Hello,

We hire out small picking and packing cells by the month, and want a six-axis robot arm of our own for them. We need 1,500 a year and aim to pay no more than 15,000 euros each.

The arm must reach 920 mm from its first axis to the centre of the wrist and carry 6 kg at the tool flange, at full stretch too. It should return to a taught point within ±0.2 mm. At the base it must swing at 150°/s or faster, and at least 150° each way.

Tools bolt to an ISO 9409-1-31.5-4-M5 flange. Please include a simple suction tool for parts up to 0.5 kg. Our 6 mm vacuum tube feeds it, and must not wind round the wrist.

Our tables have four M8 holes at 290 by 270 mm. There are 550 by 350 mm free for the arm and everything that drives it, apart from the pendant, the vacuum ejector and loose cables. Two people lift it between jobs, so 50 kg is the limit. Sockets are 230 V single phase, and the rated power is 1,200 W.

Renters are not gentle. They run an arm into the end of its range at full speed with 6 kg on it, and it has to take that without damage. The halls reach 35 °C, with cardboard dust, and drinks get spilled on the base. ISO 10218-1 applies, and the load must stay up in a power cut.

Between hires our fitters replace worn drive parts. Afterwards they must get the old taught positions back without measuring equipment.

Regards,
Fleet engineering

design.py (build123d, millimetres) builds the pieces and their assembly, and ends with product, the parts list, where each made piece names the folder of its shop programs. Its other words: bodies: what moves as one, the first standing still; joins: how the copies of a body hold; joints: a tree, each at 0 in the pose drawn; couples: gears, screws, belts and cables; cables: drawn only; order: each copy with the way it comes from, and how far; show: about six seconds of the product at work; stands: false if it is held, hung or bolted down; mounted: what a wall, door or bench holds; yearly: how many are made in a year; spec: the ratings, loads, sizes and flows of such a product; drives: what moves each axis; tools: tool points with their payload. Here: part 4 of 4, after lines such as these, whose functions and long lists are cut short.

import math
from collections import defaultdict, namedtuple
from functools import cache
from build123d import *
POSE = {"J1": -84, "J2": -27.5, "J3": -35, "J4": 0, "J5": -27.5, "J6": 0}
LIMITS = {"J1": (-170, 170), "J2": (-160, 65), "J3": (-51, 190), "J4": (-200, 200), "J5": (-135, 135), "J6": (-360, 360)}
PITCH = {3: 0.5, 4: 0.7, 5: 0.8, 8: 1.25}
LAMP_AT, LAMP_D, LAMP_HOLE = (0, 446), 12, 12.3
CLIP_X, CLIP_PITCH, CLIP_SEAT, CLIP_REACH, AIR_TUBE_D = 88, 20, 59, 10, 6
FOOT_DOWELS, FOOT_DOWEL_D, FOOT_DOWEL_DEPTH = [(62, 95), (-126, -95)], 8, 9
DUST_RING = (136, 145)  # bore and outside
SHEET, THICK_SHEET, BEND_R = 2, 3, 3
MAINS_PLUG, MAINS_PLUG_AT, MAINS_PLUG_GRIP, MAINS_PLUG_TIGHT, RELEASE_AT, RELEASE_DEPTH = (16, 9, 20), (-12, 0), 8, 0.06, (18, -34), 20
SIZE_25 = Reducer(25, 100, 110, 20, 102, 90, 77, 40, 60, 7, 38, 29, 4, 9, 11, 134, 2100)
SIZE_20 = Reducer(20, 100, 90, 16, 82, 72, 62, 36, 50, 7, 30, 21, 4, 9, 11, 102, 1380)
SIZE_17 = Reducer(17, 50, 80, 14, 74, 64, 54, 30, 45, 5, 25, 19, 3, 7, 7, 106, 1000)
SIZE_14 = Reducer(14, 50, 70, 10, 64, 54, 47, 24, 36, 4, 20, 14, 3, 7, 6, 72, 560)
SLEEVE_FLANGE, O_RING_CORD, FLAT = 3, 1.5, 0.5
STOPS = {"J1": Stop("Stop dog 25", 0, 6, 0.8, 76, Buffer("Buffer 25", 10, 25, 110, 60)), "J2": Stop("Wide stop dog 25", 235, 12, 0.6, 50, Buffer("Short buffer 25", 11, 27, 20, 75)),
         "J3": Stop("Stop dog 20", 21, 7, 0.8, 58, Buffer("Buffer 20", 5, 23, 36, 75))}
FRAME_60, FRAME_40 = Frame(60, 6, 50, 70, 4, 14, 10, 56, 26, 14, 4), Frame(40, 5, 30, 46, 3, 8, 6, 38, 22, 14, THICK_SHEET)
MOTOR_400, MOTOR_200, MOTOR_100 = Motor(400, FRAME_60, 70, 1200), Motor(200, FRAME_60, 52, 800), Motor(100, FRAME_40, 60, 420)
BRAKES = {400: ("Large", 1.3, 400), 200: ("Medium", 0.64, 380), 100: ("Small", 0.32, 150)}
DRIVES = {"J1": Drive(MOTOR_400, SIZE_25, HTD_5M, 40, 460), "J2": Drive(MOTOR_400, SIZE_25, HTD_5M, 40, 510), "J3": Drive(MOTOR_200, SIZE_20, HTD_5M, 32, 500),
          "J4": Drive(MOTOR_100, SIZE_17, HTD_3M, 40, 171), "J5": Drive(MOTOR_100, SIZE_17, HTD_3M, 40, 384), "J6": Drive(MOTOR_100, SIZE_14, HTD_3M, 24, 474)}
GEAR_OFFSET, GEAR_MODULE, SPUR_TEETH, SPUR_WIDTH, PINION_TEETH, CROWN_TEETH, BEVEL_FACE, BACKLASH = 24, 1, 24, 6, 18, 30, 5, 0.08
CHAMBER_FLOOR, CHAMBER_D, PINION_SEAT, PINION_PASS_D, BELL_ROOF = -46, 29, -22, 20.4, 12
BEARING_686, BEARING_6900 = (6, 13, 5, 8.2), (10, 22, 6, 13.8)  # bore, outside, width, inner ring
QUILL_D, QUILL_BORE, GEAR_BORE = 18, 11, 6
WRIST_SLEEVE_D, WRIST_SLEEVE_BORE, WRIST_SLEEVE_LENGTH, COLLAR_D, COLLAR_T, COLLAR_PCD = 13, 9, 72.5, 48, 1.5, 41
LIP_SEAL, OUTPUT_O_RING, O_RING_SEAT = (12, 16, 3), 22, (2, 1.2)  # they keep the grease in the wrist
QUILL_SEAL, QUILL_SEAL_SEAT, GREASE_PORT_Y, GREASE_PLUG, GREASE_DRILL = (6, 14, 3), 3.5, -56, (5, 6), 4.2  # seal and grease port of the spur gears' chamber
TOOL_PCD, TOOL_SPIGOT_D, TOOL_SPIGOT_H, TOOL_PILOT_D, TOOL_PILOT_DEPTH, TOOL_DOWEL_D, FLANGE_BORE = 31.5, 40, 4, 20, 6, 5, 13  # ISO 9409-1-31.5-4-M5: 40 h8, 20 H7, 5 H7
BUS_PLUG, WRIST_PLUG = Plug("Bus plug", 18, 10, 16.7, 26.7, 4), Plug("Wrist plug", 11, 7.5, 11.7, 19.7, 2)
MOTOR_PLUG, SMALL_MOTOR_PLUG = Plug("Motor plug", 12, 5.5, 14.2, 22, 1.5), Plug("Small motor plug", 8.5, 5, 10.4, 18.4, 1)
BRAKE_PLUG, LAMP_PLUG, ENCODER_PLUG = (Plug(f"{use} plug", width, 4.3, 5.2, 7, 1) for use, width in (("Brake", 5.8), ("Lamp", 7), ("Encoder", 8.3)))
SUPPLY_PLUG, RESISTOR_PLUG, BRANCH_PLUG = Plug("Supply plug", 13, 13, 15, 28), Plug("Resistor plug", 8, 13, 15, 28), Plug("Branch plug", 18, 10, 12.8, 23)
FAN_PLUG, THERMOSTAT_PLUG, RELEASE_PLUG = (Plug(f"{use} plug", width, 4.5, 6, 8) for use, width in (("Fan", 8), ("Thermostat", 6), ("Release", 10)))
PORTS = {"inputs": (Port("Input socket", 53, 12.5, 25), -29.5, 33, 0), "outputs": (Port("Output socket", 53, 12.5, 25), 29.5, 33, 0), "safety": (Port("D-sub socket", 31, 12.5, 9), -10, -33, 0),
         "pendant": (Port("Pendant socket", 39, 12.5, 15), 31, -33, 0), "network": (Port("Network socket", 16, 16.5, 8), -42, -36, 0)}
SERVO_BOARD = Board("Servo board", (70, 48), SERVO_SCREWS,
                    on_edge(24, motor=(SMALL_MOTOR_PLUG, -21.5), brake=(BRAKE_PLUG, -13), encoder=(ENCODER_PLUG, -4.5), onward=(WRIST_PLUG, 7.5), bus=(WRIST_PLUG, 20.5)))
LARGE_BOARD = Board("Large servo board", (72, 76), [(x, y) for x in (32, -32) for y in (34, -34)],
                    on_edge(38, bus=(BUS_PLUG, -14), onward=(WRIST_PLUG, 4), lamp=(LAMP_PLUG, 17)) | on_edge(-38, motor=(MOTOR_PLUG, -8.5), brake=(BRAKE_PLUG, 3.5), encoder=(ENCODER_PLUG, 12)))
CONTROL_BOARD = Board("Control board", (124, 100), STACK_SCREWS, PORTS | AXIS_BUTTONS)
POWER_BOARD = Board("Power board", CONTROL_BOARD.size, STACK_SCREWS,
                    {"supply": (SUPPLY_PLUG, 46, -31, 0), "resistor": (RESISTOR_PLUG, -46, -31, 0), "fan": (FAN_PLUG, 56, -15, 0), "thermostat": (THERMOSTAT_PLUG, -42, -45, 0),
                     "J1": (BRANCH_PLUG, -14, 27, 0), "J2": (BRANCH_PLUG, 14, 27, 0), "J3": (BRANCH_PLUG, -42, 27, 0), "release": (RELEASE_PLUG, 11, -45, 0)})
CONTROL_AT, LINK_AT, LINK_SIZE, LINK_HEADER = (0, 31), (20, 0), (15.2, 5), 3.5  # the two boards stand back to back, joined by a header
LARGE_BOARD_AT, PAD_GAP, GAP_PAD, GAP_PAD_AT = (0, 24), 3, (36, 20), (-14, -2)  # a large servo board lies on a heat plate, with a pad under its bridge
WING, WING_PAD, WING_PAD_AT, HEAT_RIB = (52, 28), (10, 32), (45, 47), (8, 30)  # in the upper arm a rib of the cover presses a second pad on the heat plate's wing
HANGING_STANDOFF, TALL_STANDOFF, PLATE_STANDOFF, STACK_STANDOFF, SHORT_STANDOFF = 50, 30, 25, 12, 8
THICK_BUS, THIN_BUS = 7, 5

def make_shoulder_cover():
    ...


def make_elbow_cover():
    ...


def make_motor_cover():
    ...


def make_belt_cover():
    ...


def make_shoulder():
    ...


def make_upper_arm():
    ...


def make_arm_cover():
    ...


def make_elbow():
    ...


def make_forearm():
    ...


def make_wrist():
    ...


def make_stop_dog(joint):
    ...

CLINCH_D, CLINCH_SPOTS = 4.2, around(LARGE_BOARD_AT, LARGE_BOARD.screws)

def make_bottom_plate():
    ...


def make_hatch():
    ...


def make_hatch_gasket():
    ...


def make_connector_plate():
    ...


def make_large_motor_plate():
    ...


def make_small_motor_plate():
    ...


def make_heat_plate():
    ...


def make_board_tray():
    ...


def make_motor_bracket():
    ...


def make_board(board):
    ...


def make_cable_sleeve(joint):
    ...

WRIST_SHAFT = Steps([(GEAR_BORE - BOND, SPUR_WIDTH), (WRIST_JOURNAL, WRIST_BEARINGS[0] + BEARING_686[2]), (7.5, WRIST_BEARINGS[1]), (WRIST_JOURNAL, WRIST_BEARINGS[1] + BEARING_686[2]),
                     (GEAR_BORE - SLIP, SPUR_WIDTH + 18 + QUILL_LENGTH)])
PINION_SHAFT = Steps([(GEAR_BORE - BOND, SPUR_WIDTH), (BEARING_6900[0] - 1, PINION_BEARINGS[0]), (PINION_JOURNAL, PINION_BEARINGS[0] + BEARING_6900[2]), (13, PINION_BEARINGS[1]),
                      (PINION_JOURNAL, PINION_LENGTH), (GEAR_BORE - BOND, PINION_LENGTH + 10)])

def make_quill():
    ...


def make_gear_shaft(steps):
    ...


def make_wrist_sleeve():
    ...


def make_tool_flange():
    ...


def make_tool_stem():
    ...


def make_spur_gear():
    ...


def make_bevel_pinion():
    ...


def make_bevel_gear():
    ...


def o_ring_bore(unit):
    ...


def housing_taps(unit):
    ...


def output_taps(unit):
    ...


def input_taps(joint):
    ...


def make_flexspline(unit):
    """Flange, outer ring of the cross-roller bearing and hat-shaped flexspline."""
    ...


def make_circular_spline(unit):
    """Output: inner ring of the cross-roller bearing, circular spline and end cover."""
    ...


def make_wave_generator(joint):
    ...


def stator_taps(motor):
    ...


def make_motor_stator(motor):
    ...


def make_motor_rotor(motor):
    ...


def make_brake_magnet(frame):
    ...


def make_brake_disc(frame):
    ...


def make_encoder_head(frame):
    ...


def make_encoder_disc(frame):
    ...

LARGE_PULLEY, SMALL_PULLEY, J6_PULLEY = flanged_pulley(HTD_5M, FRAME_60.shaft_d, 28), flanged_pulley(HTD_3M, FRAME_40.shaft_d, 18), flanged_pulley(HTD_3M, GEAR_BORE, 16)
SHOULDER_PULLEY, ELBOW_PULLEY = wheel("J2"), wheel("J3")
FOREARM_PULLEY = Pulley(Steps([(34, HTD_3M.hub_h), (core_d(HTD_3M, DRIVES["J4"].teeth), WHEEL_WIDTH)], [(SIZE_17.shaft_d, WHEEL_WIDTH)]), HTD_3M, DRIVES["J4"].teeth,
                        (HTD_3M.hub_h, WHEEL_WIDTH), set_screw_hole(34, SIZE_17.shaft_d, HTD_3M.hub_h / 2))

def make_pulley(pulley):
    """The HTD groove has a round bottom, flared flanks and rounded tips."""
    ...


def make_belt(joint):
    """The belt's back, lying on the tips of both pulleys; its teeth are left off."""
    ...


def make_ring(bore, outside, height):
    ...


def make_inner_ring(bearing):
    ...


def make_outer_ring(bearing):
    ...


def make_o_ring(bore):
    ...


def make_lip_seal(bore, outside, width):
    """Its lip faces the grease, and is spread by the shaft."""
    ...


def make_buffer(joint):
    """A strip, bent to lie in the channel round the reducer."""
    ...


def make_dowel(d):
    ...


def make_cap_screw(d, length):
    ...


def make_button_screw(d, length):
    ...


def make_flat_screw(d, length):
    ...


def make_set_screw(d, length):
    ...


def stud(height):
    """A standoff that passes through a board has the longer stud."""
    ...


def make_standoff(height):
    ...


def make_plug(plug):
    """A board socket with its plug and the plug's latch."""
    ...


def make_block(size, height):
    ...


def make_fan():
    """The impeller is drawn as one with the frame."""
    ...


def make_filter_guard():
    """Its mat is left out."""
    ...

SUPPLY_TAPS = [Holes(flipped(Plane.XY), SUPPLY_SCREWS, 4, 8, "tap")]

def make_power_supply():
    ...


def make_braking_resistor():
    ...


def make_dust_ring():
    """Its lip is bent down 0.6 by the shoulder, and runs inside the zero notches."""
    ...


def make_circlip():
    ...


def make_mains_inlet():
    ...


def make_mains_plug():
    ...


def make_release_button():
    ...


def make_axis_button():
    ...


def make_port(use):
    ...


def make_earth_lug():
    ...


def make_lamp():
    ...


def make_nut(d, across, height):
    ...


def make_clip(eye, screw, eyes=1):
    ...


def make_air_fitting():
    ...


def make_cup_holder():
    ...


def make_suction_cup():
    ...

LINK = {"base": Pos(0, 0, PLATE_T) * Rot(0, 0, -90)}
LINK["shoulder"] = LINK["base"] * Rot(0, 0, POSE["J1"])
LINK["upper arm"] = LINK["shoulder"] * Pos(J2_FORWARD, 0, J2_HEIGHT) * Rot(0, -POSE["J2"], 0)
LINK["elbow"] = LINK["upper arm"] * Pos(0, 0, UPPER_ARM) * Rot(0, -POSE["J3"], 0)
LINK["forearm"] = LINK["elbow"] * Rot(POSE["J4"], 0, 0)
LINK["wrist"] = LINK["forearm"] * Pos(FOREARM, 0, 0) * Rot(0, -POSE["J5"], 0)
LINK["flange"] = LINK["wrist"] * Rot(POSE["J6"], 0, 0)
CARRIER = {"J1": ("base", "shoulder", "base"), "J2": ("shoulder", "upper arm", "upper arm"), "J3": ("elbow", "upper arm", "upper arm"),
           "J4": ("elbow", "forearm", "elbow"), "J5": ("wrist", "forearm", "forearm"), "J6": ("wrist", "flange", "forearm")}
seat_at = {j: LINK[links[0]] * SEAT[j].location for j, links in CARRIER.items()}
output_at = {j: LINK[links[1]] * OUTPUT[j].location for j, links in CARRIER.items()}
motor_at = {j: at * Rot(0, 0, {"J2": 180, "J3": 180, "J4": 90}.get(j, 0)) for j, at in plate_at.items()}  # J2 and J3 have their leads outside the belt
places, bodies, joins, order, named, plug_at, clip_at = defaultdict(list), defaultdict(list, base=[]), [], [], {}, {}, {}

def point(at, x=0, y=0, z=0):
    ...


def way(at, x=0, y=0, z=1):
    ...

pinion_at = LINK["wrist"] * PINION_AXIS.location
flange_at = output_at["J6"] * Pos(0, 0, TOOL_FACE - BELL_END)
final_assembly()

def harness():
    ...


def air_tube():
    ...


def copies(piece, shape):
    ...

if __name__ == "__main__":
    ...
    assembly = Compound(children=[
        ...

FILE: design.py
        *copies("Shoulder", make_shoulder()),  # Shoulder
        *copies("Upper arm", make_upper_arm()),  # Upper arm
        *copies("Elbow", make_elbow()),  # Elbow
        *copies("Forearm", make_forearm()),  # Forearm
        *copies("Wrist", make_wrist()),  # Wrist
        *copies("Stop dog 25", make_stop_dog("J1")),  # Stop dog 25
        *copies("Wide stop dog 25", make_stop_dog("J2")),  # Wide stop dog 25
        *copies("Stop dog 20", make_stop_dog("J3")),  # Stop dog 20
        *copies("Shoulder cover", make_shoulder_cover()),  # Shoulder cover
        *copies("Arm cover", make_arm_cover()),  # Arm cover
        *copies("Elbow cover", make_elbow_cover()),  # Elbow cover
        *copies("Motor cover", make_motor_cover()),  # Motor cover
        *copies("Belt cover", make_belt_cover()),  # Belt cover
        *copies("Bottom plate", make_bottom_plate()),  # Bottom plate
        *copies("Connector plate", make_connector_plate()),  # Connector plate
        *copies("Hatch", make_hatch()),  # Hatch
        *copies("Hatch gasket", make_hatch_gasket()),  # Hatch gasket
        *copies("Large motor plate", make_large_motor_plate()),  # Large motor plate
        *copies("Small motor plate", make_small_motor_plate()),  # Small motor plate
        *copies("Motor bracket", make_motor_bracket()),  # Motor bracket
        *copies("Board tray", make_board_tray()),  # Board tray
        *copies("Heat plate", make_heat_plate()),  # Heat plate
        *copies("Servo board", make_board(SERVO_BOARD)),  # Servo board
        *copies("Large servo board", make_board(LARGE_BOARD)),  # Large servo board
        *copies("Control board", make_board(CONTROL_BOARD)),  # Control board
        *copies("Power board", make_board(POWER_BOARD)),  # Power board
        *copies("Large motor pulley", make_pulley(LARGE_PULLEY)),  # Large motor pulley
        *copies("Small motor pulley", make_pulley(SMALL_PULLEY)),  # Small motor pulley
        *copies("J6 pulley", make_pulley(J6_PULLEY)),  # J6 pulley
        *copies("Pulley 40 5M", make_pulley(SHOULDER_PULLEY)),  # Pulley 40 5M
        *copies("Pulley 32 5M", make_pulley(ELBOW_PULLEY)),  # Pulley 32 5M
        *copies("Pulley 40 3M", make_pulley(FOREARM_PULLEY)),  # Pulley 40 3M
        *copies("J1 cable sleeve", make_cable_sleeve("J1")),  # J1 cable sleeve
        *copies("J2 cable sleeve", make_cable_sleeve("J2")),  # J2 cable sleeve
        *copies("J3 cable sleeve", make_cable_sleeve("J3")),  # J3 cable sleeve
        *copies("J4 cable sleeve", make_cable_sleeve("J4")),  # J4 cable sleeve
        *copies("Quill", make_quill()),  # Quill
        *copies("Wrist shaft", make_gear_shaft(WRIST_SHAFT)),  # Wrist shaft
        *copies("Pinion shaft", make_gear_shaft(PINION_SHAFT)),  # Pinion shaft
        *copies("Wrist sleeve", make_wrist_sleeve()),  # Wrist sleeve
        *copies("Spur gear", make_spur_gear()),  # Spur gear
        *copies("Bevel pinion", make_bevel_pinion()),  # Bevel pinion
        *copies("Bevel gear", make_bevel_gear()),  # Bevel gear
        *copies("Tool flange", make_tool_flange()),  # Tool flange
        *copies("Tool stem", make_tool_stem()),  # Tool stem
        *copies("Flexspline 25", make_flexspline(SIZE_25)),  # Flexspline 25
        *copies("Circular spline 25", make_circular_spline(SIZE_25)),  # Circular spline 25
        *copies("Flexspline 20", make_flexspline(SIZE_20)),  # Flexspline 20
        *copies("Circular spline 20", make_circular_spline(SIZE_20)),  # Circular spline 20
        *copies("Flexspline 17", make_flexspline(SIZE_17)),  # Flexspline 17
        *copies("Circular spline 17", make_circular_spline(SIZE_17)),  # Circular spline 17
        *copies("Flexspline 14", make_flexspline(SIZE_14)),  # Flexspline 14
        *copies("Circular spline 14", make_circular_spline(SIZE_14)),  # Circular spline 14
        *copies("J1 wave generator", make_wave_generator("J1")),  # J1 wave generator
        *copies("J2 wave generator", make_wave_generator("J2")),  # J2 wave generator
        *copies("J3 wave generator", make_wave_generator("J3")),  # J3 wave generator
        *copies("J4 wave generator", make_wave_generator("J4")),  # J4 wave generator
        *copies("J5 wave generator", make_wave_generator("J5")),  # J5 wave generator
        *copies("J6 wave generator", make_wave_generator("J6")),  # J6 wave generator
        *copies("O-ring 86", make_o_ring(o_ring_bore(SIZE_25))),  # O-ring 86
        *copies("O-ring 66", make_o_ring(o_ring_bore(SIZE_20))),  # O-ring 66
        *copies("O-ring 62", make_o_ring(o_ring_bore(SIZE_17))),  # O-ring 62
        *copies("O-ring 52", make_o_ring(o_ring_bore(SIZE_14))),  # O-ring 52
        *copies("O-ring 22", make_o_ring(OUTPUT_O_RING)),  # O-ring 22
        *copies("O-ring 13", make_o_ring(WRIST_SLEEVE_D)),  # O-ring 13
        *copies("Lip seal", make_lip_seal(*LIP_SEAL)),  # Lip seal
        *copies("Quill seal", make_lip_seal(*QUILL_SEAL)),  # Quill seal
        *copies("Grease plug", make_set_screw(*GREASE_PLUG)),  # Grease plug
        *copies("Buffer 25", make_buffer("J1")),  # Buffer 25
        *copies("Short buffer 25", make_buffer("J2")),  # Short buffer 25
        *copies("Buffer 20", make_buffer("J3")),  # Buffer 20
        *copies("Motor 400 W stator", make_motor_stator(MOTOR_400)),  # Motor 400 W stator
        *copies("Motor 400 W rotor", make_motor_rotor(MOTOR_400)),  # Motor 400 W rotor
        *copies("Motor 200 W stator", make_motor_stator(MOTOR_200)),  # Motor 200 W stator
        *copies("Motor 200 W rotor", make_motor_rotor(MOTOR_200)),  # Motor 200 W rotor
        *copies("Motor 100 W stator", make_motor_stator(MOTOR_100)),  # Motor 100 W stator
        *copies("Motor 100 W rotor", make_motor_rotor(MOTOR_100)),  # Motor 100 W rotor
        *copies("Large brake magnet", make_brake_magnet(FRAME_60)),  # Large brake magnet
        *copies("Large brake disc", make_brake_disc(FRAME_60)),  # Large brake disc
        *copies("Medium brake magnet", make_brake_magnet(FRAME_60)),  # Medium brake magnet
        *copies("Medium brake disc", make_brake_disc(FRAME_60)),  # Medium brake disc
        *copies("Large encoder head", make_encoder_head(FRAME_60)),  # Large encoder head
        *copies("Large encoder disc", make_encoder_disc(FRAME_60)),  # Large encoder disc
        *copies("Small brake magnet", make_brake_magnet(FRAME_40)),  # Small brake magnet
        *copies("Small brake disc", make_brake_disc(FRAME_40)),  # Small brake disc
        *copies("Small encoder head", make_encoder_head(FRAME_40)),  # Small encoder head
        *copies("Small encoder disc", make_encoder_disc(FRAME_40)),  # Small encoder disc
        *copies("J1 belt", make_belt("J1")),  # J1 belt
        *copies("J2 belt", make_belt("J2")),  # J2 belt
        *copies("J3 belt", make_belt("J3")),  # J3 belt
        *copies("J4 belt", make_belt("J4")),  # J4 belt
        *copies("J5 belt", make_belt("J5")),  # J5 belt
        *copies("J6 belt", make_belt("J6")),  # J6 belt
        *copies("Bearing 686 outer ring", make_outer_ring(BEARING_686)),  # Bearing 686 outer ring
        *copies("Bearing 686 inner ring", make_inner_ring(BEARING_686)),  # Bearing 686 inner ring
        *copies("Bearing 6900 outer ring", make_outer_ring(BEARING_6900)),  # Bearing 6900 outer ring
        *copies("Bearing 6900 inner ring", make_inner_ring(BEARING_6900)),  # Bearing 6900 inner ring
        *copies("Shim", make_ring(GEAR_BORE + 0.1, 8, 1)),  # Shim
        *copies("Circlip", make_circlip()),  # Circlip
        *copies("Dust ring", make_dust_ring()),  # Dust ring
        *copies("Stop screw", make_cap_screw(8, 10)),  # Stop screw
        *copies("Braking resistor", make_braking_resistor()),  # Braking resistor
        *copies("Power supply", make_power_supply()),  # Power supply
        *copies("Mains inlet", make_mains_inlet()),  # Mains inlet
        *copies("Mains plug", make_mains_plug()),  # Mains plug
        *copies("Release button", make_release_button()),  # Release button
        *copies("Button nut", make_nut(LAMP_D, 15, 4)),  # Button nut
        *copies("Axis button", make_axis_button()),  # Axis button
        *copies("Release plug", make_plug(RELEASE_PLUG)),  # Release plug
        *copies("Fan", make_fan()),  # Fan
        *copies("Filter guard", make_filter_guard()),  # Filter guard
        *copies("Input socket", make_port("inputs")),  # Input socket
        *copies("Output socket", make_port("outputs")),  # Output socket
        *copies("D-sub socket", make_port("safety")),  # D-sub socket
        *copies("Pendant socket", make_port("pendant")),  # Pendant socket
        *copies("Network socket", make_port("network")),  # Network socket
        *copies("Supply plug", make_plug(SUPPLY_PLUG)),  # Supply plug
        *copies("Resistor plug", make_plug(RESISTOR_PLUG)),  # Resistor plug
        *copies("Thermostat plug", make_plug(THERMOSTAT_PLUG)),  # Thermostat plug
        *copies("Fan plug", make_plug(FAN_PLUG)),  # Fan plug
        *copies("Branch plug", make_plug(BRANCH_PLUG)),  # Branch plug
        *copies("Bus plug", make_plug(BUS_PLUG)),  # Bus plug
        *copies("Wrist plug", make_plug(WRIST_PLUG)),  # Wrist plug
        *copies("Motor plug", make_plug(MOTOR_PLUG)),  # Motor plug
        *copies("Small motor plug", make_plug(SMALL_MOTOR_PLUG)),  # Small motor plug
        *copies("Brake plug", make_plug(BRAKE_PLUG)),  # Brake plug
        *copies("Encoder plug", make_plug(ENCODER_PLUG)),  # Encoder plug
        *copies("Lamp plug", make_plug(LAMP_PLUG)),  # Lamp plug
        *copies("Link header", make_block(LINK_SIZE, LINK_HEADER)),  # Link header
        *copies("Link socket", make_block(LINK_SIZE, STACK_STANDOFF - LINK_HEADER)),  # Link socket
        *copies("Gap pad", make_block(GAP_PAD, PAD_GAP + 0.5)),  # Gap pad
        *copies("Wing pad", make_block(WING_PAD, PAD_GAP + 0.5)),  # Wing pad
        *copies("Earth lug", make_earth_lug()),  # Earth lug
        *copies("Lamp", make_lamp()),  # Lamp
        *copies("Lamp nut", make_nut(LAMP_D, 18, 6)),  # Lamp nut
        *copies("Tube clip", make_clip(AIR_TUBE_D, 4)),  # Tube clip
        *copies("Twin cable clip", make_clip(THICK_BUS, 3, 2)),  # Twin cable clip
        *copies("Cable clip 7", make_clip(THICK_BUS, 3)),  # Cable clip 7
        *copies("Cable clip 5", make_clip(THIN_BUS, 3)),  # Cable clip 5
        *copies("Air fitting", make_air_fitting()),  # Air fitting
        *copies("Cup holder", make_cup_holder()),  # Cup holder
        *copies("Suction cup", make_suction_cup()),  # Suction cup
        *copies("Dowel", make_dowel(TOOL_DOWEL_D)),  # Dowel
        *copies("Dowel 3x10", make_dowel(3)),  # Dowel 3x10
        *copies("Dowel 4x12", make_dowel(4)),  # Dowel 4x12
        *copies("Dowel 8x20", make_dowel(FOOT_DOWEL_D)),  # Dowel 8x20
        *copies("Standoff M3x50", make_standoff(HANGING_STANDOFF)),  # Standoff M3x50
        *copies("Standoff M3x30", make_standoff(TALL_STANDOFF)),  # Standoff M3x30
        *copies("Standoff M3x25", make_standoff(PLATE_STANDOFF)),  # Standoff M3x25
        *copies("Standoff M3x12", make_standoff(STACK_STANDOFF)),  # Standoff M3x12
        *copies("Standoff M3x8", make_standoff(SHORT_STANDOFF)),  # Standoff M3x8
        *copies("Clinch standoff", make_ring(3, CLINCH_D, THICK_SHEET + PAD_GAP)),  # Clinch standoff
        *copies("Nut M4", make_nut(4, 7, 3.2)),  # Nut M4
        *copies("Washer M4", make_ring(4.3, 9, 0.8)),  # Washer M4
        *copies("Washer M8", make_ring(8.4, 16, 1.6)),  # Washer M8
        *copies("Toothed washer", make_ring(4.3, 8, 0.5)),  # Toothed washer
        *copies("Earth screw", make_cap_screw(4, 8)),  # Earth screw
        *copies("Earth nut", make_nut(4, 7, 3.2)),  # Earth nut
        *copies("Cap screw M3x8", make_cap_screw(3, 8)),  # Cap screw M3x8
        *copies("Cap screw M3x12", make_cap_screw(3, 12)),  # Cap screw M3x12
        *copies("Cap screw M3x16", make_cap_screw(3, 16)),  # Cap screw M3x16
        *copies("Cap screw M3x20", make_cap_screw(3, 20)),  # Cap screw M3x20
        *copies("Cap screw M3x40", make_cap_screw(3, 40)),  # Cap screw M3x40
        *copies("Cap screw M3x45", make_cap_screw(3, 45)),  # Cap screw M3x45
        *copies("Cap screw M4x10", make_cap_screw(4, 10)),  # Cap screw M4x10
        *copies("Cap screw M4x12", make_cap_screw(4, 12)),  # Cap screw M4x12
        *copies("Cap screw M4x20", make_cap_screw(4, 20)),  # Cap screw M4x20
        *copies("Cap screw M4x25", make_cap_screw(4, 25)),  # Cap screw M4x25
        *copies("Cap screw M4x30", make_cap_screw(4, 30)),  # Cap screw M4x30
        *copies("Cap screw M8x30", make_cap_screw(8, 30)),  # Cap screw M8x30
        *copies("Button screw M3x6", make_button_screw(3, 6)),  # Button screw M3x6
        *copies("Button screw M3x8", make_button_screw(3, 8)),  # Button screw M3x8
        *copies("Button screw M4x6", make_button_screw(4, 6)),  # Button screw M4x6
        *copies("Button screw M4x8", make_button_screw(4, 8)),  # Button screw M4x8
        *copies("Button screw M4x10", make_button_screw(4, 10)),  # Button screw M4x10
        *copies("Button screw M4x12", make_button_screw(4, 12)),  # Button screw M4x12
        *copies("Button screw M4x40", make_button_screw(4, 40)),  # Button screw M4x40
        *copies("Button screw M5x10", make_button_screw(5, 10)),  # Button screw M5x10
        *copies("Flat screw M3x8", make_flat_screw(3, 8)),  # Flat screw M3x8
        *copies("Set screw M3x4", make_set_screw(3, 4)),  # Set screw M3x4
        *copies("Set screw M4x6", make_set_screw(4, 6)),  # Set screw M4x6
    ])


WHITE, PLASTIC, ALLOY, BAR = "#e6ebe8 paint", "#e6ebe8 plastic", "aluminium A356", "aluminium 6061-T6"
MADE = [(ALLOY, WHITE, "Base", "Shoulder", "Upper arm", "Arm cover", "Elbow", "Forearm"), (ALLOY, "#1226b4 paint", "Wrist"),
        ("ABS", PLASTIC, "Shoulder cover", "Elbow cover", "Motor cover", "Belt cover"), ("rubber NBR", "black rubber", "Hatch gasket"),
        ("steel DC01", WHITE, "Hatch"), ("steel DC01", "zinc steel", "Bottom plate", "Connector plate", "Large motor plate", "Small motor plate", "Motor bracket", "Board tray"),
        (BAR, "aluminium", "Mounting plate", "Quill", "Wrist sleeve"), ("aluminium 5052-H32", "aluminium", "Heat plate"),
        ("acetal (POM)", "white plastic", "J1 cable sleeve", "J2 cable sleeve", "J3 cable sleeve", "J4 cable sleeve"),
        ("alloy steel 42CrMo4", "steel", "Wrist shaft", "Pinion shaft", "Spur gear", "Stop dog 25", "Wide stop dog 25", "Stop dog 20"), ("sintered steel", "steel", "Bevel pinion", "Bevel gear"),
        ("stainless steel 303", "stainless steel", "Tool flange", "Tool stem"), ("FR4", "green plastic", "Servo board", "Large servo board", "Control board", "Power board")]


def thread(male, d, z0, z1, pitch=None):
    return {"male": male, "d": d, "pitch": pitch or PITCH[d], "from": [0, 0, z0], "to": [0, 0, z1]}


def tapped(sets):
    return [{"male": False, "d": h.d, "pitch": PITCH[h.d], "from": point(h.plane.location, *spot), "to": point(h.plane.location, *spot, -h.depth)} for h in sets for spot in h.spots]


def bought(name, finish, material, grams=None, threads=None):
    return {key: v for key, v in dict(bought=name, finish=finish, material=material, grams=grams, threads=threads).items() if v}


def bought_pieces():
    for joint, (motor, unit, belt, _, length) in DRIVES.items():
        name = f"hollow strain wave reducer size {unit.size}, {unit.ratio}:1, with cross-roller bearing and lip seals"
        yield f"Flexspline {unit.size}", bought(name, "steel", "steel", round(0.4 * unit.grams), tapped(housing_taps(unit)))
        yield f"Circular spline {unit.size}", bought(name, "blackened steel", "steel", round(0.42 * unit.grams), tapped(output_taps(unit)))
        yield f"{joint} wave generator", bought(name, "steel", "steel", round(0.18 * unit.grams), tapped(input_taps(joint)))
        name = f"AC servo motor 48 V {motor.watts} W 3000 rpm (5000 at most), {motor.frame.size} mm frame, with ball bearings"
        yield f"Motor {motor.watts} W stator", bought(name, "black paint", "steel", round(0.72 * motor.grams), tapped(stator_taps(motor)))
        yield f"Motor {motor.watts} W rotor", bought(name, "steel", "steel", round(0.28 * motor.grams))
        yield f"{joint} belt", bought(f"timing belt HTD {length}-{belt.pitch}M-{belt.width}", "black rubber", "rubber CR", round(length * belt.width * belt.pitch / 1200))
    for piece, (steps, belt, teeth, (low, _), holes) in {"Large motor pulley": LARGE_PULLEY, "Small motor pulley": SMALL_PULLEY, "J6 pulley": J6_PULLEY, "Pulley 40 5M": SHOULDER_PULLEY,
                                                         "Pulley 32 5M": ELBOW_PULLEY, "Pulley 40 3M": FOREARM_PULLEY}.items():
        yield piece, bought(f"timing pulley HTD {teeth}-{belt.pitch}M-{belt.width}, finish-bored {steps.bore[0][0]}", "aluminium", "aluminium", None, tapped([holes] if low else []))
    for piece, thick, height, length, shore_d in (stop.buffer for stop in STOPS.values()):
        yield piece, bought(f"polyurethane buffer strip {thick} x {height}, {shore_d} Shore D, {length} long", "#c8a23c rubber", "TPU")
    for size, torque, grams in BRAKES.values():
        yield f"{size} brake magnet", bought(f"spring-applied brake 24 V {torque} N m", "zinc steel", "steel", grams)
        yield f"{size} brake disc", bought(f"spring-applied brake 24 V {torque} N m", "blackened steel", "steel", grams // 10)
    for size, _, grams in (BRAKES[400], BRAKES[100]):
        yield f"{size} encoder head", bought(f"self-powered multi-turn absolute encoder 17 bit 5 V, {size.lower()}", "black plastic", "PBT-GF30", grams // 6)
        yield f"{size} encoder disc", bought(f"self-powered multi-turn absolute encoder 17 bit 5 V, {size.lower()}", "aluminium", "aluminium", grams // 50)
    for size in (686, 6900):
        for ring in ("outer", "inner"):
            yield f"Bearing {size} {ring} ring", {"bought": f"BEARING {size}"}
    for height in (HANGING_STANDOFF, TALL_STANDOFF, PLATE_STANDOFF, STACK_STANDOFF, SHORT_STANDOFF):
        yield f"Standoff M3x{height}", bought(f"hexagon spacer M3 x {height}, male and female", "brass", "brass", None, [thread(True, 3, 0, -stud(height)), thread(False, 3, height, height - 6)])
    for piece in places:
        kind, _, size = piece.rpartition(" ")
        if standard := {"Cap screw": "ISO4762", "Button screw": "ISO7380", "Flat screw": "ISO10642", "Set screw": "ISO4026", "Washer": "ISO7089", "Nut": "ISO4032"}.get(kind):
            yield piece, {"bought": f"{standard} {size}", "finish": "zinc steel"}
        elif kind == "Dowel":
            yield piece, {"bought": f"ISO2338 {size}"}
        elif kind == "O-ring":
            yield piece, {"bought": f"ORING {size}x{O_RING_CORD}", "material": "rubber NBR"}
    yield from {
        "Earth screw": {"bought": "ISO4762 M4x8"}, "Earth nut": {"bought": "ISO4032 M4"},
        "Stop screw": bought("socket head cap screw M8 x 10, class 12.9", "blackened steel", "alloy steel 42CrMo4", None, [thread(True, 8, 0, -10)]),
        "Circlip": bought("internal circlip DIN 472 22 x 1", "blackened steel", "spring steel"), "Dowel": {"bought": "ISO2338 5x8"},
        "Lamp nut": bought("hexagon nut M12 x 1", "brass", "brass", None, [thread(False, LAMP_D, 0, 6, 1)]),
        "Shim": bought("spacer ring 6 x 8 x 1", "steel", "steel"),
        "Lip seal": bought("rotary shaft lip seal 12 x 16 x 3", "black rubber", "rubber NBR"),
        "Quill seal": bought("rotary shaft lip seal 6 x 14 x 3", "black rubber", "rubber NBR"), "Grease plug": {"bought": "ISO4026 M5x6", "finish": "zinc steel"},
        "Dust ring": bought(f"dust seal ring {DUST_RING[0]} x {DUST_RING[1]}", "black rubber", "rubber NBR"),
        "Power supply": bought("enclosed power supply 230 V to 48 V 1600 W, with its own fan", "aluminium", "aluminium", 2100, tapped(SUPPLY_TAPS)),
        "Braking resistor": bought("aluminium-housed resistor 2.2 ohm 200 W with thermal switch", "aluminium", "aluminium", 450),
        "Fan": bought("fan 24 V 3.6 W, 60 x 25, 18 l/s in free air", "black plastic", "PBT-GF30", 70),
        "Filter guard": bought("finger guard with filter mat for a 60 mm fan", "black plastic", "PA6 V0", 12),
        "Gap pad": bought("self-adhesive thermal pad 36 x 20 x 3.5, 5 W/mK", "#7f9fc4 rubber", "silicone"), "Clinch standoff": {"bought": "STANDOFF M3x6"},
        "Wing pad": bought("self-adhesive thermal pad 32 x 10 x 3.5, 5 W/mK", "#7f9fc4 rubber", "silicone"),
        "Mains plug": bought("keyed receptacle housing for the inlet's tabs, 2 poles, 250 V 16 A", "white plastic", "PA6 V0", 4),
        "Release button": bought("momentary push button 12 mm, 36 V 2 A", "yellow plastic", "PA6 V0", 8, [thread(True, LAMP_D, 0, -RELEASE_DEPTH, 1)]),
        "Button nut": bought("hexagon nut M12 x 1, flat", "brass", "brass", None, [thread(False, LAMP_D, 0, 4, 1)]),
        "Axis button": bought("tactile push button 6 x 6, 13 high", "black plastic", "PA6 V0", 0.4),
        "Mains inlet": bought("mains inlet IEC C14 250 V 10 A with switch and fuse", "black plastic", "PA6 V0", 40),
        **{port.piece: bought(f"D-sub board socket {port.pins} poles, high profile, with jack posts", "zinc steel", "steel", port.pins) for use, (port, *_) in PORTS.items() if use != "network"},
        "Network socket": bought("RJ45 board socket, upright", "black plastic", "PBT-GF30", 4),
        **{kind.piece: bought(f"keyed board connector {name}, with its plug", "black plastic" if grams > 1 else "white plastic", "PA6 V0", grams) for kind, name, grams in (
            (SUPPLY_PLUG, "Mega-Fit upright, 4 poles of 23 A", 9), (RESISTOR_PLUG, "Mega-Fit upright, 2 poles of 23 A", 5), (BRANCH_PLUG, "Mini-Fit Plus HCS upright, 8 poles of 10 A", 7),
            (BUS_PLUG, "Mini-Fit Plus HCS right-angle, 8 poles of 10 A", 8), (WRIST_PLUG, "Nano-Fit right-angle, 8 poles of 6 A", 3), (MOTOR_PLUG, "MR30 right-angle, 3 poles of 15 A", 3),
            (SMALL_MOTOR_PLUG, "Nano-Fit right-angle, 3 poles of 6 A", 2), (BRAKE_PLUG, "JST GH right-angle, 2 poles of 1 A", 0.3), (LAMP_PLUG, "JST GH right-angle, 3 poles of 1 A", 0.3),
            (ENCODER_PLUG, "JST GH right-angle, 4 poles of 1 A", 0.4), (FAN_PLUG, "JST PH upright, 3 poles of 2 A", 0.4), (THERMOSTAT_PLUG, "JST PH upright, 2 poles of 2 A", 0.3),
            (RELEASE_PLUG, "JST PH upright, 4 poles of 2 A", 0.5))},
        "Link header": bought("board-to-board pin header 2 x 6, 3 A", "black plastic", "PA6 V0", 1), "Link socket": bought("board-to-board socket strip 2 x 6, 3 A", "black plastic", "PA6 V0", 1),
        "Earth lug": bought("earth ring terminal M4", "brass", "brass"),
        "Toothed washer": bought("toothed lock washer DIN 6798 A 4.3", "zinc steel", "spring steel"),
        "Lamp": bought("LED indicator lamp 24 V 0.3 W", "#f0501e plastic", "PC", 6, [thread(True, LAMP_D, 0, -14, 1)]),
        "Tube clip": bought("nylon P-clip for 6 mm tube", "white plastic", "PA6"),
        "Twin cable clip": bought(f"nylon clip for two {THICK_BUS} mm cables", "white plastic", "PA6"),
        **{f"Cable clip {size}": bought(f"nylon P-clip for {size} mm cable", "white plastic", "PA6") for size in (THICK_BUS, THIN_BUS)},
        "Air fitting": bought("barb fitting M5 for 6 x 4 tube", "chrome", "brass", 2, [thread(True, 5, 0, -4)]),
        "Cup holder": bought("suction cup holder M5", "stainless steel", "stainless steel 303", 13, [thread(True, 5, 0, -5)]),
        "Suction cup": bought("suction cup 21 mm", "#b9cddd rubber", "silicone", 1),
    }.items()


CHAIN = list(LINK)
AXIS = {"J1": (0, 0, 1), "J2": (0, -1, 0), "J3": (0, -1, 0), "J4": (1, 0, 0), "J5": (0, -1, 0), "J6": (1, 0, 0)}
# At the joint: the motor's rated torque x ratio x 0.7, or the reducer's lasting limit where that is less (J1, J2, J6); the reducer's peak torque; degrees a second
RATINGS = {"J1": (140, 204, 166), "J2": (140, 204, 122), "J3": (59, 107, 141), "J4": (18, 44, 269), "J5": (18, 44, 297), "J6": (7, 23, 293)}


def hinge(name, on, at):
    return {"name": name, "type": "hinge", "on": on, "moves": name, "at": point(at), "axis": way(at)}


def joints():
    for joint, parent, child in zip(POSE, CHAIN, CHAIN[1:]):
        yield {"name": joint, "type": "hinge", "on": parent, "moves": child, "at": point(output_at[joint]), "axis": way(LINK[child], *AXIS[joint]), "range": [end - POSE[joint] for end in LIMITS[joint]]}
    for joint in POSE:
        yield hinge(joint + " input", "wrist" if joint == "J6" else CARRIER[joint][2], seat_at[joint])
        yield hinge(joint + " rotor", CARRIER[joint][2], motor_at[joint])
    yield hinge("pinion shaft", "wrist", pinion_at * Pos(0, 0, -PINION_SEAT))
    yield hinge("wrist shaft", "wrist", seat_at["J5"])

def couples():
    for joint, drive in DRIVES.items():
        flex, circular, wave = named[joint, "reducer"]
        flex_moves = joint in ("J3", "J5")
        yield {"follows": joint + " input", "drive": joint, "ratio": -drive.reducer.ratio if flex_moves else drive.reducer.ratio + (joint != "J2"),
               "between": [wave, flex if flex_moves else circular], "unit": True}
        if joint == "J6":
            yield {"follows": "pinion shaft", "drive": "J6 input", "ratio": -CROWN_TEETH / PINION_TEETH, "between": [named["bevel pinion"], named["bevel gear"]]}
            yield {"follows": "wrist shaft", "drive": "pinion shaft", "ratio": -1, "between": [named["driving spur"], named["driven spur"]]}
        yield {"follows": joint + " rotor", "drive": "wrist shaft" if joint == "J6" else joint + " input", "between": [named[joint, "pulley"], named[joint, "wheel"]], "belt": f"{joint} belt-1"}


def move(seconds, *angles):
    return {"move": dict(zip(POSE, angles)), "seconds": seconds}


product = {
    "name": "Six-axis industrial robot arm with suction tool",
    "yearly": 1500,
    "pieces": {**{name: {"folder": name.lower().replace(" ", "_"), "material": material, "finish": finish} for material, finish, *names in MADE for name in names}, **dict(bought_pieces())},
    "bodies": dict(bodies),
    "joins": joins,
    # The ranges are the controller's. J1 to J3 meet their buffered stop within a degree beyond, and come to rest before link meets link (J2 by 71 degrees, J3 by -62).
    "joints": list(joints()),
    "couples": list(couples()),
    "drives": [{"joint": joint, "by": named[joint, "motor"], "rated": rated, "peak": peak, "speed": speed, "brake": True, **({"with": "J5"} if joint == "J6" else {})}
               for joint, (rated, peak, speed) in RATINGS.items()],
    "tools": [{"on": "Tool flange-1", "at": point(flange_at), "payload_kg": 6}],
    # Mains 230 V 7 A: inlet with switch and fuse -> power supply; earth to its own screw and nut on the connector plate, and on to the supply's case.
    # 48 V, 22 A lasting (held by the controller) and 33 A peak: power supply -> 2 x 2.5 mm2 a pole -> power board -> two safety relays in series -> a fused branch each to J1 (15 A), J2 (15 A) and J3 (20 A).
    # A branch has 2 x 1.3 mm2 and two 10 A contacts a pole. From J3 a 10 A fuse feeds J4, J6 and J5 through 2 x 0.5 mm2 and two 6 A contacts a pole; each of these has a 5 A fuse.
    # Above 54 V a comparator on the power board switches the resistor in: 1325 W, against 900 W from J1 to J3 braking together. Its thermal switch drops the relays.
    # 24 V 3.5 A: converter on the power board, for logic, fan, relays and pendant. 12, 5 and 3.3 V are made on each board.
    # Safe 24 V, 1.8 A: the same, through the second contacts of both relays. It alone feeds the brakes, the gate drivers and the lamp, so a stop applies the brakes without any processor.
    # The relays' coil circuits run in two channels through both stop buttons and the pendant's key, and on through the guard (automatic) or the enabling switch (teach).
    # Capacitors hold the relays for 0.4 to 0.8 s, while the servos ramp down. The control board reads every switch and the relays' mirror contacts.
    # With both relays dropped, the release button (yellow leads) feeds the safe 24 V, and an axis button opens that one brake: the arm is moved by hand, without the 48 V.
    # Each bus cable carries 48 V, 24 V, safe 24 V and RS-485. Through the joints it is a sleeve of loose, greased cores that twist; it is drawn as one round cable
    # Each servo board drives its motor (J1 and J2 10 A, 14 A peak, J3 5 A, J4 to J6 2.5 A; orange), its brake (0.3 A; yellow) and its encoder (5 V; green).
    # The control board has 24 inputs and 16 short-proof outputs of 100 mA, isolated and on the cell's own 24 V; one of them works the vacuum valve.
    # The air tube comes from the cell's vacuum valve and ejector, and is open through fitting, stem and holder to the cup.
    "cables": [*harness(), air_tube()],
    "order": order,
    "show": [move(0.7, 0, -10, 0, 0, 10, 0), move(0.7, 0, 12, 10, 0, -22, 0), move(1.4, 84, 25, 45, 90, 70, 180), move(1.4, 175, 5, 10, 0, -15, -180),
             move(0.7, 175, -14, 8, 0, 6, -180), move(1.5, 0, 0, 0, 0, 0, 0)],
    "stands": False,
    "mounted": ["Mounting plate-1"],
    "spec": {"grams": 44300, "volts": 230, "watts": 1200},  # an estimate: 40 kg of robot, with plate and tool
}
